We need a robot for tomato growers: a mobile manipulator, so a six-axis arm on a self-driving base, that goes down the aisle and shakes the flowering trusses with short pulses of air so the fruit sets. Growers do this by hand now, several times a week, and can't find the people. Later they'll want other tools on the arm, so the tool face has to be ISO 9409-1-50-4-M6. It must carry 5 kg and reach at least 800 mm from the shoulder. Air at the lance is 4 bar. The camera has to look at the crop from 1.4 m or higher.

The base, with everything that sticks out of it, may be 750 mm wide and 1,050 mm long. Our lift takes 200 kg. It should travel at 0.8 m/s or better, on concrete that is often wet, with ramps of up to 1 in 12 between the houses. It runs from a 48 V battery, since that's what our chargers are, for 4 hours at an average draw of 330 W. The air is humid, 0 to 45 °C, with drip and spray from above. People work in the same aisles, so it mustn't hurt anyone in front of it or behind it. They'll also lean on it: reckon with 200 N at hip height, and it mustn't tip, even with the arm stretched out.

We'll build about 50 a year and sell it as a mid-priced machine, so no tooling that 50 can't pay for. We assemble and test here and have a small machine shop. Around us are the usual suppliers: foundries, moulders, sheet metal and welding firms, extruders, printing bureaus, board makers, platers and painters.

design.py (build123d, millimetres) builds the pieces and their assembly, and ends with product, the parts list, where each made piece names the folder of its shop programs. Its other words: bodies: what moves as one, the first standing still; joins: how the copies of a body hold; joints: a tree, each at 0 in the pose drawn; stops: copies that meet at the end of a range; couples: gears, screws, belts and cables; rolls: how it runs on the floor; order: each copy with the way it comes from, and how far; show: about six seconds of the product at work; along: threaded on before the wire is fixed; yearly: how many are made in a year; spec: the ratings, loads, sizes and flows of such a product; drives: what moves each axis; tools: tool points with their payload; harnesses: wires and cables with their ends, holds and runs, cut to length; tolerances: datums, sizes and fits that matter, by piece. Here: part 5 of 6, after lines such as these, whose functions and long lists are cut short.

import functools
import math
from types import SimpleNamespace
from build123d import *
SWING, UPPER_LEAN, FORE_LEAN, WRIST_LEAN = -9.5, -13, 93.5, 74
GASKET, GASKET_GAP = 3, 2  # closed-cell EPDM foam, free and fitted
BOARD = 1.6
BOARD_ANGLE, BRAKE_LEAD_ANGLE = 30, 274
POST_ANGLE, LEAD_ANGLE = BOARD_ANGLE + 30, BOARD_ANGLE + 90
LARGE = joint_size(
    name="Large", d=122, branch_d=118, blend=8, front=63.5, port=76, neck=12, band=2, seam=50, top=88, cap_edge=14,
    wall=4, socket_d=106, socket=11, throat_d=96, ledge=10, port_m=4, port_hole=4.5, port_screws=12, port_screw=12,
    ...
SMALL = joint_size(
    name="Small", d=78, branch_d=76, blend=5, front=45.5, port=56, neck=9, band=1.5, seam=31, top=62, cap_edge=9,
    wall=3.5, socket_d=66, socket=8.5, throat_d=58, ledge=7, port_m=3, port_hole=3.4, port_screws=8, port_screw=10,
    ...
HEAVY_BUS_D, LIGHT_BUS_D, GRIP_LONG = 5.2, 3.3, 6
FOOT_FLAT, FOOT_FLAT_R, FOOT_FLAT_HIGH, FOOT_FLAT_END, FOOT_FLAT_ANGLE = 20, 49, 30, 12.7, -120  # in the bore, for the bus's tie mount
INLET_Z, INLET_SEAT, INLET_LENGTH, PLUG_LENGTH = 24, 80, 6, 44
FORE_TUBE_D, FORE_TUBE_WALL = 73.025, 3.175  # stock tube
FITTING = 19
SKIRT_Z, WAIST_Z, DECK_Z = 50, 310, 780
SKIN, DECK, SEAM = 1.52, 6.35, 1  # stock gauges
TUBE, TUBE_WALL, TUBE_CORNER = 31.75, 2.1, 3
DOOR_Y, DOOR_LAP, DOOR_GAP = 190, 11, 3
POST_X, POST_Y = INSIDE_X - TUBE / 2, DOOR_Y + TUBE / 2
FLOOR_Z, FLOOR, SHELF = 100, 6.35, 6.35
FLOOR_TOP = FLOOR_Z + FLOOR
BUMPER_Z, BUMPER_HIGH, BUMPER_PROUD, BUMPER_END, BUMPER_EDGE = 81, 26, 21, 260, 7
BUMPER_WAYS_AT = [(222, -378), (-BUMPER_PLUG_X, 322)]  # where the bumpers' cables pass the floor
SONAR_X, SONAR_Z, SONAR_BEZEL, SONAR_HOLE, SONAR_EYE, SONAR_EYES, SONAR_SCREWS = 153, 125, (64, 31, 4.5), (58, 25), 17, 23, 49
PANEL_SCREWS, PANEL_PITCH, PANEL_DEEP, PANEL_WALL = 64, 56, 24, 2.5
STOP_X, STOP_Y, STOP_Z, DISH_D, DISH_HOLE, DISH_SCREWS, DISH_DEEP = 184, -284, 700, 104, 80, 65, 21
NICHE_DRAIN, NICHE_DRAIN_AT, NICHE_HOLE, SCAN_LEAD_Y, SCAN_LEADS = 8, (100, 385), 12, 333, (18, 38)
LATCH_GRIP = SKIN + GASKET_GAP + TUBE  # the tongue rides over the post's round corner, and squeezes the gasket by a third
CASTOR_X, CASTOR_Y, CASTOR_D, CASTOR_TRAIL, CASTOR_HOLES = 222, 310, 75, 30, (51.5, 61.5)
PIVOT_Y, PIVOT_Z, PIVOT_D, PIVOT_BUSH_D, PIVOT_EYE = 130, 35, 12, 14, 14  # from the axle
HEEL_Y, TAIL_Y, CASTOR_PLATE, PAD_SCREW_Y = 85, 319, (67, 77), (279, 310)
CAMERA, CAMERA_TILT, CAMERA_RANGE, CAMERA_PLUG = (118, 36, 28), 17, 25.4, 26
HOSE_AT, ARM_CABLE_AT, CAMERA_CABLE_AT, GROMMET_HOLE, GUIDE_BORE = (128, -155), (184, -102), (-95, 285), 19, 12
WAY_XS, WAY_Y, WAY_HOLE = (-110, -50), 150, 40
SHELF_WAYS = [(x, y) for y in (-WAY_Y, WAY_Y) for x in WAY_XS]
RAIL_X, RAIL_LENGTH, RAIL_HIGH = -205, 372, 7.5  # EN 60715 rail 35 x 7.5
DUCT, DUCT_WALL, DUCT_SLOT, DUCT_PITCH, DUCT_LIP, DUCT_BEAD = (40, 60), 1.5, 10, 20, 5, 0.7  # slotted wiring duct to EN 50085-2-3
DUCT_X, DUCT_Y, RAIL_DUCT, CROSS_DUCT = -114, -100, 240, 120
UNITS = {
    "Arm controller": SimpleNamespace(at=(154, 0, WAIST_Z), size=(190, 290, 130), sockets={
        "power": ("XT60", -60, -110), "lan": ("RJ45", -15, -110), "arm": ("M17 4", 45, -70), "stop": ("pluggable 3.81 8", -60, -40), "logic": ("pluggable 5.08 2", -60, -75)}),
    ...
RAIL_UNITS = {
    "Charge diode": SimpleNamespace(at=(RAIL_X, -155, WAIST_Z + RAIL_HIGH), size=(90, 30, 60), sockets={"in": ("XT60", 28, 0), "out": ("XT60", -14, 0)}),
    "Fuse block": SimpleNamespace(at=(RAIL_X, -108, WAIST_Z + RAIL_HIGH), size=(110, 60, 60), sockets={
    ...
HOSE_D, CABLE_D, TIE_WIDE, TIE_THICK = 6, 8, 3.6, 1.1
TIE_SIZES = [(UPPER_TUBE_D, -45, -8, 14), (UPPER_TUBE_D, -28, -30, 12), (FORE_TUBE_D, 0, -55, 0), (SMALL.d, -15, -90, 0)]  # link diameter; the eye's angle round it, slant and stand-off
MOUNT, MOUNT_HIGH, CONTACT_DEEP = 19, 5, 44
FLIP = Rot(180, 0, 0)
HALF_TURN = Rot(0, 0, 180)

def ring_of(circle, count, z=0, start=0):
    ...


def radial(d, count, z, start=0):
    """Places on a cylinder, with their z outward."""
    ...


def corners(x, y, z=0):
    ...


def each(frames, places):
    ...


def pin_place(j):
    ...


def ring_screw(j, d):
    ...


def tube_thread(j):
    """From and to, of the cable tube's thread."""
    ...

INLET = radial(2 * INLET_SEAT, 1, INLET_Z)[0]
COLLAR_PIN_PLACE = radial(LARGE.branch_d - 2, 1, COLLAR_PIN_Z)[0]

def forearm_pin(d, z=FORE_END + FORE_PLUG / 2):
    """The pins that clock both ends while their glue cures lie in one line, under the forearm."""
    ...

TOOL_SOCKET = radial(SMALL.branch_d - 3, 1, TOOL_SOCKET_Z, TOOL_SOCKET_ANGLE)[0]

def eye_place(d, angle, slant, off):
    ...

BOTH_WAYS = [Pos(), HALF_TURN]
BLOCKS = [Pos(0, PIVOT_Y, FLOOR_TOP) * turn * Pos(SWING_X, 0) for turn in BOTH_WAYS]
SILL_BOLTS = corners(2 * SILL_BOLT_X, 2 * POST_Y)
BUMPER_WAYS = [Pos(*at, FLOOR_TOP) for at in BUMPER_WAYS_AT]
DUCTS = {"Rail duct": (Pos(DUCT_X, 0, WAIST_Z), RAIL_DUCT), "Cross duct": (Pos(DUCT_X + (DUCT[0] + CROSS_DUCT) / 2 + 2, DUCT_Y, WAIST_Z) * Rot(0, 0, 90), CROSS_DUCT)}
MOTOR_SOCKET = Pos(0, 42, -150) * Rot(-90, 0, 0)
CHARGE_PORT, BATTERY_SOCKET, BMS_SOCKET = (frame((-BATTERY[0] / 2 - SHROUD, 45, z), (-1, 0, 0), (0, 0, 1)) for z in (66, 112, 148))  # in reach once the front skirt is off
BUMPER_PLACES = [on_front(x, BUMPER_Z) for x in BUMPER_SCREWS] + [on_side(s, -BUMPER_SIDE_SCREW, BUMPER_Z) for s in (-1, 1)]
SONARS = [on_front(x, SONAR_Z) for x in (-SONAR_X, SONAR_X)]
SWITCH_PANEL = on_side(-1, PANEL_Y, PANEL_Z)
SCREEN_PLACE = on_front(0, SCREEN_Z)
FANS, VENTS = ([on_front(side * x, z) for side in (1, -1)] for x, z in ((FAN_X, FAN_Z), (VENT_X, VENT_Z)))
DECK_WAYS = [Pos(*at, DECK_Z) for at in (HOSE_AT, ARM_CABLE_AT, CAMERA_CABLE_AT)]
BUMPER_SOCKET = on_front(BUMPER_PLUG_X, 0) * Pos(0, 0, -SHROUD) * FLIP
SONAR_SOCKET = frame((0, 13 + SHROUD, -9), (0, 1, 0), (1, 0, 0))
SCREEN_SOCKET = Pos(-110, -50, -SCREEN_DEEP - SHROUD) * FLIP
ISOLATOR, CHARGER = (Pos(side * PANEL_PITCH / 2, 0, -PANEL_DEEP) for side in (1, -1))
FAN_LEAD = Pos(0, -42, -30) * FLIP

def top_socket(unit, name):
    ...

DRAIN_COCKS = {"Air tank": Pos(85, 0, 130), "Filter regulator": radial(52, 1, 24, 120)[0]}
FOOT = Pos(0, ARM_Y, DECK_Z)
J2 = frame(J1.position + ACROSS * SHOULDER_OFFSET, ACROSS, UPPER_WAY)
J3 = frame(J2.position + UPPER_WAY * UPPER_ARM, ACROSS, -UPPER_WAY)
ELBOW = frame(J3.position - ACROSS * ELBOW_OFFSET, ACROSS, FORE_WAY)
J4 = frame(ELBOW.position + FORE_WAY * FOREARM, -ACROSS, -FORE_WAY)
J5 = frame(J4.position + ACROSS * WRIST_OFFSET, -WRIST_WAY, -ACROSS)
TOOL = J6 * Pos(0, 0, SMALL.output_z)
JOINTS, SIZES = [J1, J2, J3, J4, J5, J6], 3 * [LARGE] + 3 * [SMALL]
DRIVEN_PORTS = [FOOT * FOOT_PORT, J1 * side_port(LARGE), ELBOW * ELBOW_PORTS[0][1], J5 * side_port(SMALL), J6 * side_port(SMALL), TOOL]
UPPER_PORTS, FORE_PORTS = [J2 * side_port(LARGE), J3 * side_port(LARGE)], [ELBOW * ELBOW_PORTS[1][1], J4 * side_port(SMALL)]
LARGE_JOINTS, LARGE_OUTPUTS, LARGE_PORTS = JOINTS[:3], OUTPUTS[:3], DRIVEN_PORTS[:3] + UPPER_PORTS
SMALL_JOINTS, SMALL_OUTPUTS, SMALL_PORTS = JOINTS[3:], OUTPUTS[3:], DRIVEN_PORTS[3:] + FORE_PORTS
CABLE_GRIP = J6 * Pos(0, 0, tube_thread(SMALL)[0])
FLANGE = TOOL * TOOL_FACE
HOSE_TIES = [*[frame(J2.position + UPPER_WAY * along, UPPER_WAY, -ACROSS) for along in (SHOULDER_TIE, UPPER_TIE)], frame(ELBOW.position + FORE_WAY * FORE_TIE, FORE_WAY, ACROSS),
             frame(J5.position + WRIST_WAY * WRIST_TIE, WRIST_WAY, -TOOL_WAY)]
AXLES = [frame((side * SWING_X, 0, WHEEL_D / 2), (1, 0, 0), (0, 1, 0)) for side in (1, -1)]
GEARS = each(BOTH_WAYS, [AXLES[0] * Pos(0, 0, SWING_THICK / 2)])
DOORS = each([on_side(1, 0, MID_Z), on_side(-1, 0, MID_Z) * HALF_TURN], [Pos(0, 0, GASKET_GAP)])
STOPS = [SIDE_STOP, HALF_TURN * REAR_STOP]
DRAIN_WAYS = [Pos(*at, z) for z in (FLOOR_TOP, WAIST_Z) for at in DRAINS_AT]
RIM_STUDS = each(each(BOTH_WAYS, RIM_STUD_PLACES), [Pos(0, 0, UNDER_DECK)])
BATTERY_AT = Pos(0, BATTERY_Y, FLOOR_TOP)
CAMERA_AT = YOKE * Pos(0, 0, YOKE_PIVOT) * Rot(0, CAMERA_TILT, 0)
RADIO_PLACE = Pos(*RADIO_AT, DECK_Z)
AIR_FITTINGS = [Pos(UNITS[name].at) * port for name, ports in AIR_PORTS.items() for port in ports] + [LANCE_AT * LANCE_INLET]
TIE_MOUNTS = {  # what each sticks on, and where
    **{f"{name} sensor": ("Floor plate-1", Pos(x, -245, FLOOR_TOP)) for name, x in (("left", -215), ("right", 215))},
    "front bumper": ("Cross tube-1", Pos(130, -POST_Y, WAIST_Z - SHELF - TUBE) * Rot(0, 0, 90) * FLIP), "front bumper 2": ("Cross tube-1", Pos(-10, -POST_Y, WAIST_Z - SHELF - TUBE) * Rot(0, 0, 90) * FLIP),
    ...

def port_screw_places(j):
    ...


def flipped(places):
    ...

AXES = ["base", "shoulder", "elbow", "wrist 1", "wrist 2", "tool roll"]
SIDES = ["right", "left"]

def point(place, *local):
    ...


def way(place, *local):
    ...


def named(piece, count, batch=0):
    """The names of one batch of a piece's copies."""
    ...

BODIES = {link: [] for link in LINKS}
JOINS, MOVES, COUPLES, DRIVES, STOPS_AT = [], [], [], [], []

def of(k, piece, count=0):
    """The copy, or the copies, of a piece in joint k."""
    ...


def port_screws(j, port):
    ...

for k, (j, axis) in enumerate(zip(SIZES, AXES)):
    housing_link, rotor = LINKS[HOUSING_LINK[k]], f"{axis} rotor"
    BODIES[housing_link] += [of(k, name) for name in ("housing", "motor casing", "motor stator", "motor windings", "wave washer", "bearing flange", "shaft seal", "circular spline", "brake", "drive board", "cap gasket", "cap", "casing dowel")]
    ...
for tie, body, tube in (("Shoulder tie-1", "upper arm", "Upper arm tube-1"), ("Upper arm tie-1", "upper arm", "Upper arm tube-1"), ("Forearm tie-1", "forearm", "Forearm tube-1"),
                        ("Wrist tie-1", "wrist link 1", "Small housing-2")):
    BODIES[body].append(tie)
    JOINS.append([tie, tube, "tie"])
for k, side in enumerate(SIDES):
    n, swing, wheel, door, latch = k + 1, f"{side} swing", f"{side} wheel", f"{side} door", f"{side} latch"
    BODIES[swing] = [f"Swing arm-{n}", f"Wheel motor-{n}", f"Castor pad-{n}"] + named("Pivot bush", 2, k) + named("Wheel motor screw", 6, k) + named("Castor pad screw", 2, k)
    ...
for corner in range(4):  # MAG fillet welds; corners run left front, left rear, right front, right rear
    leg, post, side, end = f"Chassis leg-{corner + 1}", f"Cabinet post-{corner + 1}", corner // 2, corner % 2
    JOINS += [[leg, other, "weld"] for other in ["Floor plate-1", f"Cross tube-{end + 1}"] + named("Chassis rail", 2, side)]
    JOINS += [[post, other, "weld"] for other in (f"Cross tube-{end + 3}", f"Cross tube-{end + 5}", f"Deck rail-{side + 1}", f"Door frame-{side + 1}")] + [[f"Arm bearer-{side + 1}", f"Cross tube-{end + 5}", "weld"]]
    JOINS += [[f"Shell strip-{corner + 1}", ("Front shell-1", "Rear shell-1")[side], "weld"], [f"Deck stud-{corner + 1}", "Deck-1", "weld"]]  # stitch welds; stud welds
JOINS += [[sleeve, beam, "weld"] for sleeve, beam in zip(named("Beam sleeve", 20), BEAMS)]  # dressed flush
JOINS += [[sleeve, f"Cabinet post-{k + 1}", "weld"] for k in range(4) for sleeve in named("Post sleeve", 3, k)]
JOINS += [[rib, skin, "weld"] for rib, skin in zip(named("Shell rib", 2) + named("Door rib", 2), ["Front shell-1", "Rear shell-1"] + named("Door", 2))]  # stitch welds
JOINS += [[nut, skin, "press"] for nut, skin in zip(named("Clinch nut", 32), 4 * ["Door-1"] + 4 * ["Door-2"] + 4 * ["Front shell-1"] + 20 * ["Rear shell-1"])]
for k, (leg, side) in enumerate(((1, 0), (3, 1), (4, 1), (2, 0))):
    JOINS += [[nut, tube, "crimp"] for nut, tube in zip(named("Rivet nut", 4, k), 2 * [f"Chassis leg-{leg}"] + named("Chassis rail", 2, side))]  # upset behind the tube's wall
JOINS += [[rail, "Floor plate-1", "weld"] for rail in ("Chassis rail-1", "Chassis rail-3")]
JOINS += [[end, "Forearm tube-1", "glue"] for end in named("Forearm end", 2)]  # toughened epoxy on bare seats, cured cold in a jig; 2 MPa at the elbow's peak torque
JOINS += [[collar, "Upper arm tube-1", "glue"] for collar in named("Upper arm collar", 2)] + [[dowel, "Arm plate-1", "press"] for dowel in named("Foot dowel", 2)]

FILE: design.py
for n in (1, 2):
    JOINS += [[pin, f"Upper arm collar-{n}", "press"] for pin in (f"Collar pin-{n}", f"Large port pin-{n + 3}")] + [[pin, f"Forearm end-{n}", "press"] for pin in (f"Forearm pin-{n}", f"Small port pin-{n + 3}")]
JOINS += [[f"{name}-1", "DIN rail-1", "clamp"] for name in RAIL_UNITS]
JOINS += [["Cable grip-1", "Small cable tube-3", "press"], ["Tool dowel-1", "Tool flange-1", "press"], ["Charge socket cap-1", "Charge socket-1", "press"]] + [[pin, "Camera neck-1", "press"] for pin in named("Neck pin", 4)]
JOINS += [[nut, tube, "crimp"] for nut, tube in zip(named("Rivet nut", 4, 4), 2 * ["Mast-1"] + 2 * ["Chassis rail-2"])]
JOINS += [["Screen gasket-1", "Front shell-1", "glue"]] + [[pad, "Battery strap-1", "glue"] for pad in named("Battery pad", 2)]  # self-adhesive foam
JOINS += [["Arm plug-1", "Arm socket-1", "press"], ["Camera plug-1", "Camera-1", "press"]]  # plugged by hand, and held by a coupling nut and a locking screw
JOINS += [["Hose guide-1", "Deck-1", "glue"], ["Hose wiper-1", "Hose guide-1", "glue"]]  # bedded in polyurethane sealant; self-adhesive foam
JOINS += [[f"{name} lid-1", f"{name}-1", "snap"] for name in DUCTS]
JOINS += [[f"Tie mount-{n}", base, "glue"] for n, (base, _) in enumerate(TIE_MOUNTS.values(), 1)]
for k, shell in enumerate(("Front shell-1", "Rear shell-1")):  # TIG, dressed flush
    JOINS += [[f"Shell {rim}-{k + 1}", shell, "weld"] for rim in ("flange", "foot")] + [[cheek, f"Mudguard-{k + 1}", "weld"] for cheek in named("Mudguard cheek", 2, k)]
JOINS += [[stud, "Deck-1", "weld"] for stud in named("Rim stud", 4)] + [["Scanner niche-1", "Floor plate-1", "weld"]]  # stud welds; stitch welds under seam sealer
JOINS += [["Deck gasket-1", "Deck-1", "glue"], ["Waist gasket-1", "Shelf-1", "glue"]] + [[strip, "Scanner niche-1", "glue"] for strip in named("Niche gasket", 2)]  # self-adhesive foam
JOINS += [[glass, "Screen-1", "glue"] for glass in ("Screen border-1", "Screen panel-1")]  # the monitor comes so, on its maker's foam tape


# ---------------------------------------------------------------- order of assembly
ABOVE, BELOW = [0, 0, 1], [0, 0, -1]


def put(what, source=None, travel=40):
    step = {"put": [what] if isinstance(what, str) else what}
    return {**step, "from": source, "travel": travel} if source else step


def bring(what, *path, **more):
    return {"put": [what] if isinstance(what, str) else what, "path": [list(move) for move in path], **more}


def one_by_one(names, places, travel=25):
    return [put(name, way(place), travel) for name, place in zip(names, places)]


def group(name, *steps):
    return {"group": name, "steps": list(steps)}


def back(place):
    return way(place, 0, 0, -1)


def stick_mounts(*bases):
    return [put(f"Tie mount-{n}", way(place), 20) for n, (base, place) in enumerate(TIE_MOUNTS.values(), 1) if base in bases]


def joint_module(k):
    """The bearings are pressed on by their inner rings, and the wave generator in the open. The finished module is zeroed on the bench, by its pin and its notch."""
    j, name, rear, front = SIZES[k], AXES[k], way(JOINTS[k]), back(JOINTS[k])
    bearings = [list(pair) for pair in zip(of(k, "bearing outer ring", 2), of(k, "bearing inner ring", 2))]
    return [group(f"{name} flange", put(of(k, "bearing flange")), put(of(k, "shaft seal"), rear)),
            group(f"{name} shaft", put(of(k, "motor shaft")), put(of(k, "motor rotor"), rear, 80), put(bearings[0], front), put(bearings[1], rear), put(f"@{name} flange", front),
                  put(of(k, "wave generator"), front), put(of(k, "circlip"), front)),
            group(f"{name} motor", put(of(k, "motor casing")), put([of(k, "motor stator"), of(k, "motor windings")], front, 80), put(of(k, "wave washer"), front, 90), put(f"@{name} shaft", front, 100),
                  put([of(k, "brake"), of(k, "brake disc")], rear, 60), put(of(k, "brake screw", 3), rear, 60)),
            group(f"{name} output", put(of(k, "output flange")), put(of(k, "O-ring"), rear), put(of(k, "port pin"), way(DRIVEN_PORTS[k] * pin_place(j)))),
            group(f"{name} tube", put(of(k, "cable tube")), put([of(k, "steady bearing outer ring"), of(k, "steady bearing inner ring")], rear), put(of(k, "output encoder ring"), rear)),
            group(f"{name} module", put(of(k, "housing")), put(of(k, "casing dowel"), front, 50), put(f"@{name} motor", front, 130), put([of(k, "circular spline"), of(k, "flexspline")], front, 60),
                  put(of(k, "reducer screw", j.screws), front, 60), put(f"@{name} output", front), put(of(k, "output screw, thread lock", j.output_screws), front),
                  put(of(k, "motor encoder ring"), rear), put(of(k, "ring set screw"), way(JOINTS[k] * ring_screw(j, j.end_d)), 20), put(f"@{name} tube", rear, 150), put(of(k, "tube nut"), front),
                  put(of(k, "board standoff", 3), rear, 60), put(of(k, "drive board"), rear), put(of(k, "cap standoff", 3), rear))]


def link_tube(name, j, ends, ports, pins, pin):
    return group(name, put(f"{name.capitalize()} tube-1"), *one_by_one(named(ends, 2), flipped(ports), 40), *one_by_one(named(pins, 2), each(ports, [pin])),
                 *one_by_one(named(f"{j.name} port pin", 5)[3:], each(ports, [pin_place(j)])))


def screw_port(j, port):
    place = (LARGE_PORTS if j is LARGE else SMALL_PORTS)[port]
    return one_by_one(port_screws(j, port), each([place], port_screw_places(j)), 18)


def close_joint(k):
    rear = way(JOINTS[k])
    return [group(f"{AXES[k]} cap", put(of(k, "cap")), put(of(k, "cap gasket"), back(JOINTS[k]))), put(f"@{AXES[k]} cap", rear, 60), put(named("Cap washer", 3, k), rear), put(named("Cap screw", 3, k), rear)]


def castor_steps(k):
    return [put([f"Castor {part}-{k + 1}" for part in ("plate", "fork", "wheel")], BELOW),
            *[bring(screw, (0, 0, -24), (-2 * hole.position.X, 0, 0), (0, 0, -60)) for screw, hole in zip(named("Castor screw", 4, k), corners(*CASTOR_HOLES))]]


def wheel_drive(k):
    n, out, inward = k + 1, way(GEARS[k]), back(GEARS[k])
    return [group(f"{SIDES[k]} wheel", put(f"Wheel hub-{n}"), put(f"Tyre-{n}", out, 60)),
            group(f"{SIDES[k]} drive", put(f"Swing arm-{n}"), put(f"Pivot bush-{2 * n - 1}", way(AXLES[k])), put(f"Pivot bush-{2 * n}", back(AXLES[k])),
                  put([f"Wheel motor-{n}", f"Wheel motor output-{n}"], out, 200), put(named("Wheel motor screw", 6, k), out), put(f"@{SIDES[k]} wheel", out), put(named("Hub screw", 6, k), out),
                  put(f"Castor pad-{n}", BELOW), put(named("Castor pad screw", 2, k), ABOVE, 60),
                  put(f"Pivot block-{n}", BELOW, 60), put(f"Pivot pin-{n}", inward, 70), put(f"Pivot clip-{n}", way(BLOCKS[k], 0, -1, 0), 15)),
            bring(f"@{SIDES[k]} drive", (0, -180, 126), (0, 0, 200), turn={"at": point(AXLES[k], TAIL_Y, PIVOT_Z), "axis": LEFT, "angle": 35}),  # tail first, under the cross tube
            put(named("Pivot block screw", 2, k), ABOVE), put(named("Pivot block nut", 2, k), BELOW),
            group(f"{SIDES[k]} mudguard", put(f"Mudguard-{n}"), put(f"Mudguard cheek-{2 * n - 1}", LEFT), put(f"Mudguard cheek-{2 * n}", RIGHT)),
            put(f"@{SIDES[k]} mudguard", ABOVE, 220), put(named("Mudguard screw", 2, k), ABOVE)]


def skirt(k, *fittings):
    name, ahead = ("Front skirt", "Rear skirt")[k], way(BOTH_WAYS[k], 0, -1, 0)
    return [group(name, put(f"{name}-1"), put(f"Bumper-{k + 1}", ahead, 200), *one_by_one(named("Bumper screw", 6, k), flipped(each([BOTH_WAYS[k]], BUMPER_PLACES))), *fittings),
            put(f"@{name}", ahead, 420), put(named("Skirt screw", 4, 2 * k), way(BOTH_WAYS[k], -1, 0, 0)), put(named("Skirt screw", 4, 2 * k + 1), way(BOTH_WAYS[k], 1, 0, 0))]


def stop_steps(k):
    out = way(STOPS[k])
    return [put(f"Stop dish-{k + 1}", out, 50), put(named("Dish screw", 4, k), out), put(f"Emergency stop button-{k + 1}", out, 60), put(f"Stop contact block-{k + 1}", back(STOPS[k]))]


def door_steps(k):
    """The finished door is hooked behind its post by the tongue, swung home and screwed to the stile from outside."""
    n, out, inward, screws = k + 1, way(DOORS[k]), back(DOORS[k]), named("Hinge screw, thread lock", 9, k)
    swung = {"at": point(DOORS[k], DOOR_Y, 0, -LATCH_GRIP), "axis": way(DOORS[k], 0, 1, 0), "angle": 1}
    return [group(f"{SIDES[k]} door", put(f"Door-{n}"), put([f"Door rib-{n}"] + named("Clinch nut", 4, k), inward), put(f"Door gasket-{n}", inward),
                  put([f"Hinge fixed leaf-{n}", f"Hinge door leaf-{n}"], out), put(screws[:4], out), put([f"Latch body-{n}", f"Latch spindle-{n}"], out, 50),
                  put(f"Panel nut-{n}", inward, 50), put(f"Latch tongue-{n}", inward), put(f"Latch screw-{n}", inward)),
            bring(f"@{SIDES[k]} door", way(DOORS[k], -21, 0, 0), way(DOORS[k], 0, 0, 60), turn=swung), put(screws[4:], out)]


AHEAD, BEHIND, LEFT, RIGHT = [0, -1, 0], [0, 1, 0], [-1, 0, 0], [1, 0, 0]
ORDER = [
    put("Floor plate-1"), put(named("Chassis leg", 4), ABOVE), put(["Chassis rail-1", "Chassis rail-3"], ABOVE, 220), put(["Chassis rail-2", "Chassis rail-4"], ABOVE), put(named("Cross tube", 2), ABOVE),
    put(named("Beam sleeve", 4) + ["Scanner niche-1"], ABOVE), *[put(named("Rivet nut", 4, k), [side, 0, 0]) for k, side in enumerate((-1, 1, 1, -1))], put(named("Rivet nut", 2, 9), RIGHT),
    put(named("Grommet", 4), ABOVE), put(named("Niche grommet", 2), LEFT, 20), put(named("Niche gasket", 2), BEHIND), *stick_mounts("Floor plate-1", *named("Cross tube", 2)),
    *wheel_drive(0), *wheel_drive(1), *[step for k in range(4) for step in castor_steps(k)], put(named("Castor nut", 8), ABOVE),
    group("switch panel", put("Switch panel-1"), put(["Isolator knob-1", "Charge socket-1"], LEFT, 60), put(["Isolator switch-1", "Panel nut-3"], RIGHT), put("Charge socket cap-1", LEFT)),
    bring("@switch panel", (2, 0, 0), (0, -28, -29), (-120, 0, 0)), put(named("Panel screw", 2), RIGHT),
    put(named("Battery stop screw", 4)[1::2], ABOVE), put("Battery-1", AHEAD, 200), put(named("Battery stop screw", 4)[::2], ABOVE),
    group("strap", put("Battery strap-1"), put(named("Battery pad", 2), BELOW)), put("@strap", ABOVE, 210), put(named("Strap screw", 2), ABOVE),
    bring("Wheel driver-1", (0, 0, 70), (0, -140, 0), (0, 0, 200)), put("Scanner-1", ABOVE, 220), put(named("Unit screw, thread lock", 8), ABOVE),
    put("Shelf-1", ABOVE), put(named("Shelf grommet", 4) + named("Grommet", 2, 2) + ["Waist gasket-1"], ABOVE),
    group("rail", put("DIN rail-1"), *[put(f"{name}-1", BEHIND, RAIL_LENGTH) for name in RAIL_UNITS]), put("@rail", ABOVE), put(named("Rail screw", 2), ABOVE),
    put([f"{name}-1" for name in DUCTS], ABOVE), put(named("Duct screw", 4), ABOVE, 70),
    put([f"{name}-1" for name, u in UNITS.items() if u.at[2] == WAIST_Z], ABOVE, 150), put(named("Unit screw, thread lock", 32)[8:], ABOVE, 12),
    *one_by_one(named("Air fitting", 7), AIR_FITTINGS, 10), *stick_mounts("Arm controller-1"),
    put(named("Base board standoff", 6), ABOVE), put("Base board-1", ABOVE), put(named("Base board screw", 6), ABOVE),
    group("cabinet frame", put("Cross tube-3"), put(["Cabinet post-1", "Cabinet post-3"], ABOVE), put("Cross tube-5", ABOVE, 60), put(named("Deck rail", 2) + named("Arm bearer", 2), BEHIND),
          put("Cross tube-6", BEHIND), put(["Cabinet post-2", "Cabinet post-4"], BEHIND), put("Cross tube-4", BELOW),
          put(named("Beam sleeve", 20)[4:], ABOVE), put(named("Post sleeve", 12), BEHIND), put("Door frame-1", LEFT), put("Door frame-2", RIGHT),
          *stick_mounts(*named("Cross tube", 6)[2:], "Arm bearer-1")),
    put("@cabinet frame", ABOVE, 200), *[bring(named("Sill bolt", 4)[k::2], (0, 0, 220), (0, out, 0)) for k, out in enumerate((-250, 250))],
    bring(named("Sill nut", 4)[::2], (0, 0, -20), (0, -250, 0)),
    *[bring(nut, (0, 0, -20), (0, -POST_Y / 2, 0), (bolt.position.X, 0, 0)) for nut, bolt in zip(named("Sill nut", 4)[1::2], SILL_BOLTS[1::2])],
    put([f"{name} lid-1" for name in DUCTS], ABOVE, 10), put("Arm plate-1", ABOVE), put(named("Arm plate bolt", 8), ABOVE, 70), put(named("Arm plate nut", 8), BELOW), put(named("Foot dowel", 2), ABOVE),
    *skirt(0, put(named("Sensor bezel", 2), AHEAD), put(named("Ultrasonic sensor", 2), BEHIND), put(named("Sensor screw", 4), BEHIND)),
    *skirt(1),
    group("front shell", put("Front shell-1"), put("Shell flange-1", ABOVE), put("Shell foot-1", BELOW), put(named("Shell strip", 2) + ["Shell rib-1"], BEHIND, 90), put(named("Clinch nut", 4, 2), LEFT),
          *stop_steps(0), put("Screen gasket-1", AHEAD), put(["Screen-1", "Screen border-1", "Screen panel-1"], AHEAD), put(named("Screen clamp", 4), BEHIND), put(named("Screen screw", 4), BEHIND)),
    # Each shell is slid on clear of the waist's gasket, pressed down on it, and screwed from the open doorways
    bring("@front shell", (0, 0, GASKET_GAP), (0, -260, 0)), *[bring(named("Shell screw", 3, k), (0, 120, 0), (out, 0, 0)) for k, out in enumerate((150, -150))],
    group("rear shell", put("Rear shell-1"), put("Shell flange-2", ABOVE), put("Shell foot-2", BELOW), put(named("Shell strip", 2, 1) + ["Shell rib-2"] + named("Clinch nut", 32)[12:], AHEAD),
          *stop_steps(1), put(named("Filter fan", 2) + named("Outlet filter", 2), BEHIND), put(named("Fan screw", 16), BEHIND)),
    bring("@rear shell", (0, 0, GASKET_GAP), (0, 220, 0)), *[bring(named("Shell screw", 3, k), (0, -120, 0), (out, 0, 0)) for k, out in enumerate((-150, 150), 2)],
    group("radio", put("Radio-1"), put("Radio O-ring-1", BELOW)),
    group("deck", put("Deck-1"), put(named("Deck stud", 4) + named("Rim stud", 4), BELOW), put("Deck gasket-1", BELOW), put(["Hose guide-1", "Arm cable grommet-1", "Mast sleeve-1"], ABOVE),
          put("Hose wiper-1", BELOW), put("@radio", ABOVE), put(named("Sleeve screw", 4) + named("Radio screw", 2), BELOW)),
    put("@deck", ABOVE, 60), *[bring(named(part, 2, k), (0, 0, -60), (out, 0, 0)) for part in ("Deck washer", "Deck nut") for k, out in enumerate((-150, 150))],
    *[bring(f"{part}-{n}", (0, 0, -15), (0, -math.copysign(100, stud.Y), 0), (0, 0, -120), (0, -math.copysign(250, stud.Y), 0), (math.copysign(250, stud.X), 0, 0))
      for part in ("Deck washer", "Deck nut") for n, stud in enumerate((place.position for place in RIM_STUDS), 5)],
    *[step for k in range(6) for step in joint_module(k)],
    put("Foot-1", ABOVE), put(named("Foot screw", 4), ABOVE, 50), *stick_mounts("Foot-1"), put("Arm socket-1", way(INLET)), put("Arm plug-1", way(INLET)),
    put("@base module", ABOVE), *screw_port(LARGE, 0), put("@shoulder module", way(J2)), *screw_port(LARGE, 1),
    link_tube("upper arm", LARGE, "Upper arm collar", UPPER_PORTS, "Collar pin", COLLAR_PIN_PLACE),
    put("@upper arm", way(UPPER_PORTS[0])), *screw_port(LARGE, 3), put("@elbow module", back(UPPER_PORTS[1])), *screw_port(LARGE, 4),
    put("Elbow-1", back(J3)), *screw_port(LARGE, 2),
    link_tube("forearm", SMALL, "Forearm end", FORE_PORTS, "Forearm pin", forearm_pin(FORE_TUBE_D)),
    put("@forearm", way(FORE_PORTS[0])), *screw_port(SMALL, 3), put("@wrist 1 module", back(FORE_PORTS[1])), *screw_port(SMALL, 4),
    put("@wrist 2 module", back(J4)), *screw_port(SMALL, 0), put("@tool roll module", back(J5)), *screw_port(SMALL, 1),
    group("tool flange", put("Tool flange-1"), put("Tool board-1", way(TOOL)), put(named("Tool board screw", 4), way(TOOL)), put("Tool socket-1", way(TOOL * TOOL_SOCKET)), put("Tool dowel-1", way(FLANGE))),
    put("Cable grip-1", way(FLANGE)), put("@tool flange", way(FLANGE)), *screw_port(SMALL, 2),
    *[step for k in range(6) for step in close_joint(k)],
    # Each band is hung on its link before the port is closed, and now stretched over the screws
    {"put": named("Large band", 5) + named("Small band", 5), "in_place": "opened"}, {"put": ["Shoulder tie-1", "Upper arm tie-1", "Forearm tie-1", "Wrist tie-1"], "in_place": "tied"},
    group("lance", put("Lance-1"), put("Lance plate-1", back(FLANGE)), put("Lance screw-1", back(FLANGE)), put("Nozzle washer-1", way(FLANGE)), put("Nozzle-1", way(FLANGE))),
    put("@lance", way(FLANGE)), put(named("Lance plate screw", 4), way(FLANGE), 150), put("Air fitting-8", way(AIR_FITTINGS[7])),
    group("mast", put("Mast-1"), put(named("Rivet nut", 2, 8), BEHIND)), put("@mast", ABOVE, 170), put(named("Mast screw", 2), BEHIND),
    group("camera head", put("Camera neck-1"), put(named("Neck pin", 2), BELOW), put(named("Neck pin", 2, 1), ABOVE), put("Mast head-1", BELOW), put("Neck washer-1", BELOW),
          put("Neck screw, thread lock-1", BELOW, 70), put("Camera yoke-1", ABOVE), put("Yoke screw, thread lock-1", ABOVE, 60), put(["Camera-1", "Camera window-1"], ABOVE, 60),
          put(["Camera screw, thread lock-1", "Tilt lock screw-1"], BEHIND), put("Camera screw, thread lock-2", AHEAD), put("Camera plug-1", way(CAMERA_AT, -1, 0, 0))),
    put("@camera head", ABOVE, 50), put("Mast head screw-1", AHEAD), put(named("Mast head screw", 3)[1:], BEHIND), put("Camera cable grommet-1", ABOVE), *door_steps(0), *door_steps(1)]


# ---------------------------------------------------------------- wiring; only the hose and the arm's and camera's cables show
# Rails: battery 48 V, fused at 40 A > isolator > fuse block, on 10 mm2. Its branches: 15 A > safety contactor > arm controller; 20 A > safety contactor > wheel driver (2 x 10 A);
#   2 A each > the logic of arm controller and wheel driver, which so stay awake through every stop; 2 A > safety relay > key switch > the wheel driver's brake release, to push the robot;
#   7.5 A > converter > 24 V 10 A > base board, which fuses the compressor (5 A), the computer with all that it feeds (5 A), and safety relay, scanner, valve and fans (2 A).
#   Each board makes its own 5 V and 3.3 V; the tool board gives 24 V 0.5 A.
# Charging: socket > diode > the battery's own charge port (15 A, fused at 20), so the socket is dead without its charger and the robot charges switched off.
#   The socket's pilot contact tells the safety relay that a lead is in. The battery's BMS reports its charge to the computer by CAN.
# Arm: one bus (48 V and a twisted CAN pair) runs from the controller through the foot's socket from drive board to drive board, and ends at the tool board. To the elbow it carries 15 A
#   (30 A for two seconds) on two VH contacts and wires a pole; the elbow's board fuses the wrist at 8 A (J5), which goes on three XH contacts and wires a pole.
#   It is held on both sides of each joint, so that the twist stays between the holds and reaches no plug.
#   Each drive board feeds its motor at J3 (large: 10 A, 15 A peak; small: 3 A) and its brake at J4, and reads both encoder rings with chips on its underside.
# Vehicle: the wheel driver reaches each wheel's motor, brake and encoder by one hybrid cable. The base board serves the ultrasonic sensors (J4, J5), valve (J6), compressor (J7),
#   pressure switch (J9) and fans (J10, J11); the computer serves camera, screen, scanner and radio.
# Emergency stop: at a stop button the safety relay halts arm and wheels, then takes the wheels' torque off (STO) and opens the contactor; all brakes close. It also cuts the brake release's supply.
#   The release key, by its two NC contacts, and the charging lead hold torque and contactor off in the same way, so the robot cannot drive with either.
#   The relay sends 24 V through the contactor's mirror contacts, and closes again only if it comes back and the base board gives a 24 V reset pulse.
# Protective stop: at the scanner or a bumper the relay halts arm and wheels with the power on, watches the standstill by the wheels' encoders, and lets the robot creep the other way.
#   By the same encoders it picks the scanner's field: 1 m at up to 0.8 m/s (0.85 m to stop down a wet 1 in 12 ramp), 0.2 m at up to 0.15 m/s, none when parked or backing away.
#   Screen first it allows 0.1 m/s: 5 mm to switch, 10 in 0.1 s and 12 of braking down a wet ramp take 27 of the bumper's 35. On the spot it allows 7 degrees a second: 10 mm of the 11 at the bumper's sides.
HARNESSES = []
POWER, LOW_POWER, PHASES = ["+48V", "GND"], ["+24V", "GND"], ["U", "V", "W"]
BUS = POWER + ["CANH", "CANL"]
ARM_BUS, WRIST_BUS = POWER + BUS, 2 * POWER + BUS
COLOURS = {"GND": "black", "CANH": "yellow", "CANL": "green", "U": "brown", "V": "grey", "W": "blue", "BRAKE": "white"}
CORES = ("brown", "blue", "black", "white", "grey", "pink", "green", "yellow")
M8_PINS, M8_CAN_PINS = "1342", "314"  # IEC 61076-2-104 and IEC 60947-5-2: three poles have no pin 2, and 0 V is on pin 3
DTP = {"amps": 25, "mm2": 4}  # the Deutsch plugs have size 12 contacts
FREE_LENGTHS = {
    **{f"{axis} motor": [90 if j is LARGE else 65] for j, axis in zip(SIZES, AXES)}, **{f"{axis} brake": [85 if j is LARGE else 55] for j, axis in zip(SIZES, AXES)},
    "foot bus": [34, 272, 110], "shoulder bus": [34, 297, 43], "upper arm bus": [43, 480, 43], "forearm bus": [27, 640, 26], "wrist 1 bus": [22, 207, 26], "wrist 2 bus": [22, 207, 26],
    "tool bus": [22, 131, 12], "tool socket": [45],
    "battery": [210], "main feed": [315], "charging": [420], "charge link": [165, 570], "battery data": [198, 470], "arm link": [85], "wheel link": [85], "board feed": [205],
    "release feed": [215], "release link": [145], "release key": [150], "brake release": [400], "side stop button": [235, 235, 390], "rear stop button": [130, 380],
    "air tank drain": [265, 210, 32], "filter regulator drain": [105, 210, 32], "right wheel": [330], "left wheel": [335], "wheel bus": [345], "contactor coils": [105], "relay supply": [215],
    "left ultrasonic sensor": [310, 515], "right ultrasonic sensor": [310, 580],
    "left fan": [295, 240], "right fan": [310, 265], "valve": [115, 245], "compressor": [120, 195], "pressure switch": [270, 195], "computer": [280], "arm network": [300],
    "screen": [265], "radio": [180, 425, 375], "camera": [900, 425, 385], "arm cable": [80, 300], "compressor hose": [275], "tank hose": [305, 370], "regulator hose": [52],
    "lance hose": [380, 130, 1000, 70, 597, 415, 450]}


def board_end(board, ref, **more):
    return {"board": board, "ref": ref, **more}


def end(on, by, place, **more):
    return {"on": on, "by": by, "at": point(place), "out": way(place), "row": way(place, 1, 0, 0), **more}


def socket(name, which):
    case = {**UNITS, **RAIL_UNITS}[name]
    plug, place = top_socket(case, which)
    return end(f"{name}-1", plug, Pos(case.at) * place, keyed="coloured sleeve")


def base_end(ref):
    return board_end("Base board-1", ref, keyed="coloured sleeve")


def mount(name, d):
    _, place = TIE_MOUNTS[name]
    return {"tie": f"Tie mount-{list(TIE_MOUNTS).index(name) + 1}", "at": point(place, 0, 0, MOUNT_HIGH + d / 2 + 0.1), "along": way(place, 0, 1, 0)}


def gripped(grommet, place):
    return {"by": grommet, "at": point(place, 0, 0, -DECK / 2), "along": [0, 0, 1]}


def link(name, after, first, *route, cover=None, dressed=False, **contents):
    """A harness from one end, by holds and points, to another."""
    lengths, holds, via = iter(FREE_LENGTHS.get(name, [])), {}, ["a"]
    via.append(next(lengths, 0))
    for stop in route[:-1]:
        if isinstance(stop, dict):
            holds[f"h{len(holds) + 1}"] = stop
            via += [f"h{len(holds)}", next(lengths, 0)]
        else:
            via.append(list(stop))
    run = {"via": via + ["b"], **({"cover": cover} if cover else {}), **({"dressed": True} if dressed else {})}
    HARNESSES.append({"name": name, "after": after, "ends": {"a": first, "b": route[-1]}, "holds": holds, "runs": [run], **contents})


def wires(nets, size, amps, signal=None):
    return [[net, f"a.{n}", f"b.{n}", f"{signal if 'CAN' in net else size} {COLOURS.get(net, 'red')}", 0.05 if "CAN" in net else amps] for n, net in enumerate(nets, 1)]


def cable(kind, d, amps, nets=(), pair="", pins="12345678"):
    cores = [[net, pins[n - 1], str(n), colour + pair * ("CAN" in net), 0.05 if "CAN" in net else amps] for n, (net, colour) in enumerate(zip(nets, CORES), 1)]
    return [{"kind": kind, "d": d, "from": "a", "to": "b", **({"cores": cores} if nets else {"amps": amps})}]


def polar(k, r, angle, z):
    return point(JOINTS[k] * Rot(0, 0, angle), r, 0, z)


def over_edge(k, ref):
    """Up past the edge of joint k's board, and over into one of its sockets."""
    j, (x, y, _) = SIZES[k], SIZES[k].plugs[ref]
    angle, r, edge = BOARD_ANGLE + math.degrees(math.atan2(y, x)), math.hypot(x, y), j.gap_r
    return [polar(k, edge, angle, j.board_z - 3), polar(k, edge, angle, j.plug_z), polar(k, (edge + r) / 2, angle, j.plug_z + (edge - r) / 2 + 1)]


def from_side(k):
    """From the side socket of joint k to a tie on the next standoff, and down its motor casing into its port."""
    j = SIZES[k]
    tie = {"tie": of(k, "cap standoff", 3)[0], "at": polar(k, j.post_r + 5, POST_ANGLE, j.plug_z - 2), "along": way(JOINTS[k])}
    down = [polar(k, j.gap_r, angle, z) for angle, z in ((POST_ANGLE, j.board_z), (POST_ANGLE - 15, j.rear_z), (20, j.rear_z - 12))]
    return [board_end(of(k, "drive board"), "J1", keyed="either bus socket will do"), tie, *down, polar(k, j.casing_d / 2 + 14, 2, 1)]


def from_axis(k, ref="J2"):
    """From the axis socket of joint k to a tie on the next standoff, and in a curl over the board through its cable tube."""
    j, post = SIZES[k], {"J2": 1, "J5": 2}[ref]
    angle, r = POST_ANGLE + 120 * post, j.post_r - 3 - (HEAVY_BUS_D if j is LARGE and ref == "J2" else LIGHT_BUS_D) / 2
    tie = {"tie": of(k, "cap standoff", 3)[post], "at": polar(k, r, angle, j.plug_z - 1), "along": way(JOINTS[k])}
    curl = [polar(k, share * r, angle - turn, j.board_z + BOARD + rise * j.plug) for share, turn, rise in ((0.9, 3, 0.45), (0.65, 12, 0.4), (0.25, 12, 0.55))]
    return [board_end(of(k, "drive board"), ref, fitted_in_place=True, keyed="either bus socket will do"), tie, *curl, polar(k, 0, 0, j.board_z + 3), polar(k, 0, 0, tube_thread(j)[0])]


for k, (j, axis) in enumerate(zip(SIZES, AXES)):
    board, size, amps, pitch = of(k, "drive board"), *(("AWG16 PTFE", 10, 2) if j is LARGE else ("AWG22 PTFE", 3, 1.2))
    leads = JOINTS[k] * ring_of(2 * j.lead_r, 1, j.stack_z + j.stack + j.winding, LEAD_ANGLE)[0] * Rot(0, 0, 90)
    coil = JOINTS[k] * radial(j.brake_d, 1, j.rear_z + 3, BRAKE_LEAD_ANGLE)[0] * Rot(0, 0, 90)
    link(f"{axis} motor", board, end(of(k, "motor windings"), "lead", leads, pitch=pitch), polar(k, j.lead_r, LEAD_ANGLE, j.rear_z + 1), *over_edge(k, "J3"),
         board_end(board, "J3", fitted_in_place=True), wires=wires(PHASES, size, amps))
    link(f"{axis} brake", board, end(of(k, "brake"), "lead", coil, pitch=1.2), *over_edge(k, "J4"), board_end(board, "J4"), wires=wires(["+48V", "BRAKE"], "AWG26 PTFE", 0.2))

HEAVY_BUS, LIGHT_BUS = wires(ARM_BUS, "AWG16 PTFE flex", 7.5, "AWG22 PTFE flex"), wires(WRIST_BUS, "AWG24 PTFE flex", 2.7, "AWG26 PTFE flex")
FOOT_BUS = [[net, a, f"b.{BUS.index(net) + 1}", *rest] for net, a, _, *rest in HEAVY_BUS]
FUSED_BUS = [[net.replace("+48V", "+48V_WRIST>+48V"), *rest] for net, *rest in LIGHT_BUS]
link("foot bus", "@base module", *from_axis(0), *[point(FOOT * Rot(0, 0, FOOT_FLAT_ANGLE), *spot) for spot in ((6, -12, 24), (26, -22, 20))], {**mount("foot bus", HEAVY_BUS_D), "after": "Arm socket-1"},
     point(FOOT * INLET, 0, 0, -42), end("Arm socket-1", "lead", FOOT * INLET * Pos(0, 0, -11) * FLIP, pitch=3), wires=FOOT_BUS, cover="twisted")
link("shoulder bus", "@shoulder module", *from_axis(1), *from_side(0)[::-1], wires=HEAVY_BUS, cover="twisted")
link("upper arm bus", "@elbow module", *from_side(1), *from_side(2)[::-1], wires=HEAVY_BUS, cover="twisted")
link("forearm bus", "@wrist 1 module", *from_axis(2, "J5"), point(ELBOW, 12, 0, 8), point(ELBOW, 60, 0, 0), *from_side(3)[::-1], wires=FUSED_BUS, cover="twisted")
link("wrist 1 bus", "@wrist 2 module", *from_axis(3), *from_side(4)[::-1], wires=LIGHT_BUS, cover="twisted")
link("wrist 2 bus", "@tool roll module", *from_axis(4), *from_side(5)[::-1], wires=LIGHT_BUS, cover="twisted")

link("tool bus", "@tool flange", *from_axis(5)[:-1], {"by": "Cable grip-1", "at": point(CABLE_GRIP, 0, 0, GRIP_LONG / 2), "along": way(CABLE_GRIP)},
     board_end("Tool board-1", "J1", after="Tool board-1"), wires=LIGHT_BUS, cover="twisted")
link("tool socket", "Tool socket-1", end("Tool socket-1", "lead", TOOL * TOOL_SOCKET * Pos(0, 0, -7) * FLIP, pitch=1), point(TOOL, -3, 13, -13), board_end("Tool board-1", "J2", fitted_in_place=True),
     wires=wires(["+24V", "OUT", "GND", "IN"], "AWG26 PTFE", 0.5))

WIRED, UNDER_BEAM = "@cabinet frame", WAIST_Z - SHELF - TUBE - MOUNT_HIGH - 3
ISOLATOR_BACK = SWITCH_PANEL * ISOLATOR * Pos(0, 0, -PANEL_WALL - CONTACT_DEEP) * FLIP
CHARGER_BACK = SWITCH_PANEL * CHARGER * Pos(0, 0, -20) * FLIP


def from_scanner(k, name):
    """From the scanner's side straight out through a grommet of its niche, and up under the shelf."""
    lead = Pos(0, SCAN_LEAD_Y, FLOOR_TOP) * radial(UNITS["Scanner"].size[0], 1, SCAN_LEADS[k], 180)[0]
    x = TIE_MOUNTS[name][1].position.X - 5
    return [end("Scanner-1", "lead", lead), (x, SCAN_LEAD_Y, FLOOR_TOP + SCAN_LEADS[k]), (x, SCAN_LEAD_Y, UNDER_BEAM)]


def up_through(k, dx=0, dy=0):
    x, y = SHELF_WAYS[k]
    return [(x + dx, y + dy, WAIST_Z - 20), (x + dx, y + dy, WAIST_Z + 20)]


def lane(k, y):
    """A point of lane k in the rail duct: three lanes lie side by side in each layer."""
    return (WAY_XS[0] + 8 * (k % 3 - 1), y, WAIST_Z + 12 + 8 * (k // 3))


def from_rail(name, which, slot_y, k, **more):
    """From a socket on a rail unit over its edge, and down through a slot of the rail duct into lane k."""
    plug = {**socket(name, which), **more}
    (x, y, z), drop = plug["at"], DUCT_X - DUCT[0] / 2 - 10
    top = z + 50 + (drop - x) / 4
    return [plug, (x, y, top), (max(drop, x + 50), slot_y, top), (drop, slot_y, WAIST_Z + DUCT[1] - 4), lane(k, slot_y)]


def to_controller(which, slot_y, k):
    """From lane k through the cross duct, and up the arm controller's side to one of its sockets."""
    plug, case = socket("Arm controller", which), UNITS["Arm controller"]
    (x, y, z), rise = plug["at"], case.at[0] - case.size[0] / 2 - 8 - 4 * (k // 3)
    return [lane(k, slot_y), (rise, *lane(k, slot_y)[1:]), (rise, y, z + 55), (x, y, z + 55), plug]


def into_duct(end_y, k):
    """Up through the shelf's way at one end of the rail duct, and into lane k."""
    x, y, z = lane(k, end_y * (WAY_Y + 7 * (k // 3) - 5))
    return [(x, y, UNDER_BEAM), (x, y, z)]


FUSE_TERMINALS = Pos(RAIL_UNITS["Fuse block"].at) * Pos(38, -8, RAIL_UNITS["Fuse block"].size[2]) * Rot(0, 0, 45)
link("battery", "Wheel driver-1", end("Battery-1", "SB50", BATTERY_AT * BATTERY_SOCKET), (-232, -232, 218), (-205, -190, 222), (-178, -152, 222),
     end("Isolator switch-1", "ferrule", ISOLATOR_BACK * Pos(10, 0) * Rot(0, 0, 90), pitch=14), wires=wires(POWER, "10 mm2 silicone", 40))
link("main feed", WIRED, end("Isolator switch-1", "ferrule", ISOLATOR_BACK * Pos(-10, 0) * Rot(0, 0, 90), pitch=14), (-165, -118, 235), *up_through(0, -7, 3), (-142, -140, 400),
     end("Fuse block-1", "ferrule", FUSE_TERMINALS, pitch=14), wires=wires(POWER, "10 mm2 silicone", 40))
link("charging", WIRED, end("Charge socket-1", "lead", CHARGER_BACK, pitch=6), (-170, -78, 232), (-118, -130, 250), *up_through(0, 4, -7), (-140, -157, 410),
     socket("Charge diode", "in"), wires=wires(POWER, "AWG14 silicone", 15))
link("charge link", WIRED, end("Battery-1", "Deutsch 2", BATTERY_AT * CHARGE_PORT, **DTP), (-226, -238, 165), (-200, -212, 128), mount("charge link", 9.2), (-65, -180, 175), *up_through(1, -1, -8),
     (-90, -165, 430), (-185, -165, 455), socket("Charge diode", "out"), wires=wires(POWER, "AWG12 silicone", 15))
link("charge pilot", WIRED, end("Charge socket-1", "lead", CHARGER_BACK * Pos(0, 6)), (-170, -68, 236), (-110, -120, 236), *into_duct(-1, 4),
     *from_rail("Safety relay", "pilot", 10, 4, fitted_in_place=True)[::-1], dressed=True, cables=cable("2x0.25 cable", 4.2, 0.01, ["PILOT_1", "PILOT_2"]))
link("battery data", WIRED, end("Battery-1", "M8 3", BATTERY_AT * BMS_SOCKET), (-240, -236, 242), (-205, -207, 245), mount("battery data", 4.5), (-75, -180, 245), *up_through(1, 0, 8),
     (-42, -190, 420), (-36, -255, 450), socket("Computer", "battery"), cables=cable("3x0.25 screened twisted-pair cable", 4.5, 0.05, ["GND", "CANH", "CANL"], pins=M8_CAN_PINS))
link("arm link", WIRED, socket("Fuse block", "arm"), (-199, -82, 438), socket("Contactor", "arm in"), wires=wires(POWER, "AWG14 silicone", 15))
link("wheel link", WIRED, socket("Fuse block", "wheels"), (-227, -82, 438), socket("Contactor", "wheels in"), wires=wires(POWER, "AWG12 silicone", 20))
link("arm feed", WIRED, *from_rail("Contactor", "arm", -50, 1), *to_controller("power", -110, 1), dressed=True, wires=wires(POWER, "AWG14 silicone", 15))
link("wheel feed", WIRED, {**socket("Wheel driver", "power"), **DTP}, (-80, 248, 225), *into_duct(1, 1), *from_rail("Contactor", "wheels", -30, 1)[::-1],
     dressed=True, wires=wires(POWER, "AWG12 silicone", 20))
link("converter feed", WIRED, *from_rail("Fuse block", "converter", -70, 0), *from_rail("Converter", "in", 110, 0)[::-1], dressed=True, wires=wires(POWER, "AWG18", 5.5))
link("arm logic", WIRED, *from_rail("Fuse block", "arm logic", -110, 6), *to_controller("logic", -110, 6)[1:], dressed=True, wires=wires(POWER, "AWG20", 0.5))
link("wheel logic", WIRED, socket("Wheel driver", "logic"), (-54, 282, 225), *into_duct(1, 2), *from_rail("Fuse block", "wheel logic", -90, 2)[::-1],
     dressed=True, wires=wires(POWER, "AWG20", 0.2))
link("release feed", WIRED, socket("Fuse block", "release"), (-243, -95, 450), (-246, -25, 478), socket("Safety relay", "release in"), wires=wires(POWER, "AWG20", 0.5))
link("release link", WIRED, socket("Safety relay", "release out"), (-238, 116, 472), socket("Brake release", "in"), wires=wires(POWER, "AWG20", 0.5))
link("release key", WIRED, socket("Safety relay", "key"), (-212, 116, 475), socket("Brake release", "contacts"), cables=cable("4x0.25 cable", 4.8, 0.05, ["K11", "K12", "K21", "K22"]))
link("brake release", WIRED, socket("Wheel driver", "release"), (-118, 245, 215), *up_through(2, -7, 6), (-148, 155, 440), socket("Brake release", "out"), wires=wires(POWER, "AWG20", 0.5))
link("board feed", WIRED, socket("Converter", "out"), (-120, 78, 450), base_end("J1"), wires=wires(LOW_POWER, "AWG16", 7.5))
for n, side in enumerate(SIDES, 1):
    x = point(GEARS[n - 1] * MOTOR_SOCKET)[0]
    link(f"{side} wheel", "Wheel driver-1", socket("Wheel driver", side), (x, 190, 262), (x, 60, 262), end(f"Wheel motor-{n}", "M17 9", GEARS[n - 1] * MOTOR_SOCKET),
         cables=cable("ready-made hybrid servo cable", 8, 10))
link("wheel bus", WIRED, socket("Wheel driver", "bus"), (-70, 200, 225), *up_through(3, 6, -4), (-35, 100, 375), base_end("J8"),
     cables=cable("3x0.25 screened twisted-pair cable", 4.5, 0.05, ["GND", "CANH", "CANL"], pins=M8_CAN_PINS))

link("contactor coils", WIRED, socket("Safety relay", "coil"), (-217, 2, 460), socket("Contactor", "coil"),
     cables=cable("5x0.25 cable", 5.2, 0.2, ["COIL_1", "COIL_2", "GND", "FEEDBACK_1", "FEEDBACK_2"]))
link("arm stop", WIRED, *from_rail("Safety relay", "arm", -10, 3), *to_controller("stop", -90, 3), dressed=True,
     cables=cable("8x0.14 cable", 5, 0.05, ["S11", "S12", "S21", "S22", "P11", "P12", "P21", "P22"]))
link("wheel stop", WIRED, socket("Wheel driver", "stop"), (12, 252, 240), *into_duct(1, 7),
     *from_rail("Safety relay", "wheels", 90, 7, fitted_in_place=True)[::-1], dressed=True,
     cables=cable("8x0.14 screened twisted-pair cable", 5.4, 0.05, ["STO_1", "STO_2", "STOP", "GND", "LEFT_A", "LEFT_B", "RIGHT_A", "RIGHT_B"]))
link("relay supply", WIRED, socket("Safety relay", "board"), (-125, 35, 465), base_end("J2"), cables=cable("4x0.25 cable", 4.8, 0.5, ["+24V_AUX", "GND", "RESET", "SAFE"]))
for n, side, route in ((1, "side", [(110, STOP_Y, STOP_Z), mount("side stop", 4.8), (10, -100, 690), mount("side stop 2", 4.8), (-215, -10, 620)]), (2, "rear", [mount("rear stop", 4.8), (-238, 85, 630)])):
    block = STOPS[n - 1] * Pos(0, 0, -DISH_DEEP - PANEL_WALL - CONTACT_DEEP) * FLIP
    link(f"{side} stop button", "@rear shell", end(f"Stop contact block-{n}", "ferrule", block, pitch=6), *route, socket("Safety relay", f"{side} stop"),
         cables=cable("4x0.25 cable", 4.8, 0.05, ["11", "12", "21", "22"]))
link("scanner stop", WIRED, *from_scanner(0, "scanner stop"), mount("scanner stop", 5.4), *into_duct(1, 3),
     *from_rail("Safety relay", "scanner", 50, 3, fitted_in_place=True)[::-1], dressed=True,
     cables=cable("8x0.14 screened twisted-pair cable", 5.4, 0.25, ["+24V_AUX", "GND", "OSSD_1", "OSSD_2", "FIELD_A1", "FIELD_A2", "FIELD_B1", "FIELD_B2"]))
# The cables to bumpers and ultrasonic sensors are laid in the open chassis. Their plugs are all that ties a skirt to it.
# The front bumper's plug is angled, and its cable rises beside the battery; the rear one's is straight, and its cable rises behind the scanner's niche.
for n, side, route, slot_y, k in ((1, "front", [(205, -POST_Y, UNDER_BEAM), mount("front bumper", 6), mount("front bumper 2", 6), (-60, -POST_Y, UNDER_BEAM), *into_duct(-1, 5)], 30, 5),
                                  (2, "rear", [(-144, 260, UNDER_BEAM), mount("rear bumper", 6), *into_duct(1, 4)], 70, 4)):
    plug = end(f"Bumper-{n}", "M8 3", BOTH_WAYS[n - 1] * Pos(0, 0, BUMPER_Z) * BUMPER_SOCKET, row=ABOVE, after=f"Skirt screw-{8 * n}", **({"exit": RIGHT} if side == "front" else {}))
    link(f"{side} bumper", WIRED, plug, (*BUMPER_WAYS_AT[n - 1], BUMPER_Z), point(BUMPER_WAYS[n - 1], 0, 0, 150), *route, *from_rail("Safety relay", side, slot_y, k, fitted_in_place=True)[::-1],
         dressed=True, cables=cable("2x0.5 cable", 6, 0.01, ["EDGE_1", "EDGE_2"], pins=M8_PINS))

for n, side, ref, dx in ((1, "left", "J4", -6), (2, "right", "J5", 6)):
    x = math.copysign(SONAR_X + 45, dx)
    link(f"{side} ultrasonic sensor", WIRED, end(f"Ultrasonic sensor-{n}", "M8 4", SONARS[n - 1] * SONAR_SOCKET), (0.92 * x, -388, 222), (1.25 * x, -350, 215), (1.2 * x, -305, 145),
         mount(f"{side} sensor", 3.9), (0.6 * x, -185, 150), *up_through(1, dx), (3 * dx - 47, -100, 395), base_end(ref),
         cables=cable("4x0.14 cable", 3.9, 0.01, ["+3V3", "GND", f"{side.upper()}_TX", f"{side.upper()}_RX"], pins=M8_PINS))
for n, side, ref, over in ((1, "left", "J10", []), (2, "right", "J11", [(80, 310, 480), (25, 250, 440)])):
    link(f"{side} fan", "@rear shell", end(f"Filter fan-{n}", "lead", HALF_TURN * FANS[n - 1] * FAN_LEAD), *over, mount(f"{side} fan", 4.2), (12 * n - 10, 60, 385), base_end(ref),
         cables=cable("2x0.25 cable", 4.2, 0.13, ["+24V_AUX", "FANS"]))
link("valve", WIRED, end("Pulse valve-1", "lead", Pos(UNITS["Pulse valve"].at) * radial(26, 1, 50, 90)[0]), mount("valve", 3.4), (35, -140, 385), (5, -80, 395), base_end("J6"), cables=cable("2x0.14 cable", 3.4, 0.17, ["+24V_AUX", "VALVE"]))
link("compressor", WIRED, end("Compressor-1", "lead", Pos(UNITS["Compressor"].at) * radial(136, 1, 46)[0]), mount("compressor", 5.6), (-70, 95, 390), base_end("J7"), cables=cable("2x0.75 cable", 5.6, 2.9, ["+24V_PUMP", "PUMP"]))
link("pressure switch", WIRED, end("Air tank-1", "lead", Pos(UNITS["Air tank"].at) * Pos(-15, 0, 150)), (60, 290, 490), (-12, 260, 400), mount("pressure switch", 3.6), (-12, 80, 375), base_end("J9"),
     cables=cable("3x0.14 cable", 3.6, 0.02, ["+24V_AUX", "PRESSURE", "GND"]))

link("computer", WIRED, socket("Computer", "power"), (-108, -235, 410), (-100, -150, 405), (-85, -70, 395), base_end("J3"), cables=cable("4x0.5 twisted-pair cable", 5.6, 3, ["+24V_PC", "GND", "CANH", "CANL"]))
link("arm network", WIRED, socket("Computer", "arm"), (90, -170, 520), socket("Arm controller", "lan"), cables=cable("Cat6", 5.5, 0.05))
link("scanner", WIRED, *from_scanner(1, "scanner"), mount("scanner", 5.5), *into_duct(1, 8),
     lane(8, -RAIL_DUCT / 2 - 20), (-85, -200, 430), (-80, -264, 430), {**socket("Computer", "scanner"), "fitted_in_place": True}, dressed=True, cables=cable("Cat6", 5.5, 0.1))
link("screen", "@front shell", end("Screen-1", "USB-C", SCREEN_PLACE * SCREEN_SOCKET), socket("Computer", "screen"), cables=cable("USB cable", 4.5, 2))
link("radio", "@deck", end("Radio-1", "RJ45", RADIO_PLACE * FLIP), (-62, 290, 705), mount("radio", 5.5), mount("radio 2", 5.5), socket("Computer", "radio"), cables=cable("Cat6", 5.5, 0.1))
link("camera", "@camera head", end("Camera-1", "USB-C", CAMERA_AT * Pos(-CAMERA[0] / 2 - 6, 0, 12 - CAMERA_PLUG) * FLIP, drawn="Camera plug-1"), (-76, 329, 1510), (-86, 315, 1300), (-95, 292, 950),
     (*CAMERA_CABLE_AT, DECK_Z + 5), (*CAMERA_CABLE_AT, DECK_Z - 20), (-106, 266, 726),
     mount("camera", CABLE_D), mount("camera 2", CABLE_D), socket("Computer", "camera"), cables=cable("black USB cable", CABLE_D, 0.6))
link("arm cable", "Arm plug-1", end("Arm socket-1", "M17 4", FOOT * INLET * Pos(0, 0, INLET_LENGTH + PLUG_LENGTH), drawn="Arm plug-1", amps=20), gripped("Arm cable grommet-1", DECK_WAYS[1]),
     {**socket("Arm controller", "arm"), "fitted_in_place": True, "amps": 20}, cables=cable("black 2x2.5 cable with a twisted pair", CABLE_D, 15, BUS, " 0.5 mm2"))


def hose(name, kind, after, first, *route):
    ends = [end(f"Air fitting-{n}", "fitting", AIR_FITTINGS[n - 1] * Pos(0, 0, FITTING)) for n in (first, first + 1)]
    link(name, after, ends[0], *route, ends[1], cables=[{"kind": kind, "d": HOSE_D, "from": "a", "to": "b"}])


def on_arm(*places):
    return [point(FOOT * Rot(0, 0, SWING), *place) for place in places]


def hose_tie(tie, k):
    eye = HOSE_TIES[k] * eye_place(*TIE_SIZES[k])
    return {"by": tie, "at": point(eye), "along": way(eye)}


hose("compressor hose", "white PTFE hose", WIRED, 1, (-45, 305, 520))
hose("tank hose", "black PA12 hose", WIRED, 3, (205, 240, 505), mount("tank hose", HOSE_D), (238, -170, 450))
hose("regulator hose", "red PU hose", WIRED, 5)
for k, (name, bow) in enumerate((("Air tank", (170, 268, 480)), ("Filter regulator", (200, -262, 350)))):
    link(f"{name.lower()} drain", WIRED, end(f"{name}-1", "fitting", Pos(UNITS[name].at) * DRAIN_COCKS[name]), bow, gripped(f"Grommet-{k + 5}", DRAIN_WAYS[k + 2]),
         gripped(f"Grommet-{k + 3}", DRAIN_WAYS[k]), {"by": "open", "at": point(DRAIN_WAYS[k], 0, 0, -35), "out": ABOVE}, cables=[{"kind": "black PU hose", "d": HOSE_D, "from": "a", "to": "b"}])
# Under the deck the hose hangs in a loop, which pays out through the guide as the arm swings, and whose weight and spring draw the slack back
# The slack for the wrist lies in bows across the arm's plane
hose("lance hose", "red PU hose", "Air fitting-8", 7, (30, -290, 660), mount("lance hose", HOSE_D), mount("lance hose 2", HOSE_D),
     (-170, -135, 630), (-40, -135, 520), (95, -145, 600), (*HOSE_AT, DECK_Z - 40), (*HOSE_AT, DECK_Z + 5),
     *on_arm((95, -60, 36), (68, -68, 72), (68, -85, 130)), hose_tie("Shoulder tie-1", 0), hose_tie("Upper arm tie-1", 1),
     *on_arm((-98, -72, 345), (-158, -38, 490), (-79, -15, 593), (-15, -35, 582)), hose_tie("Forearm tie-1", 2),
     *on_arm((140, -75, 475), (190, -75, 482), (232, -52, 522), (262, -10, 548), (296, -15, 556), (305, -65, 554)), hose_tie("Wrist tie-1", 3),
     *on_arm((348, -200, 515), (388, -255, 487), (433, -278, 448), (470, -255, 394), (476, -195, 340)))
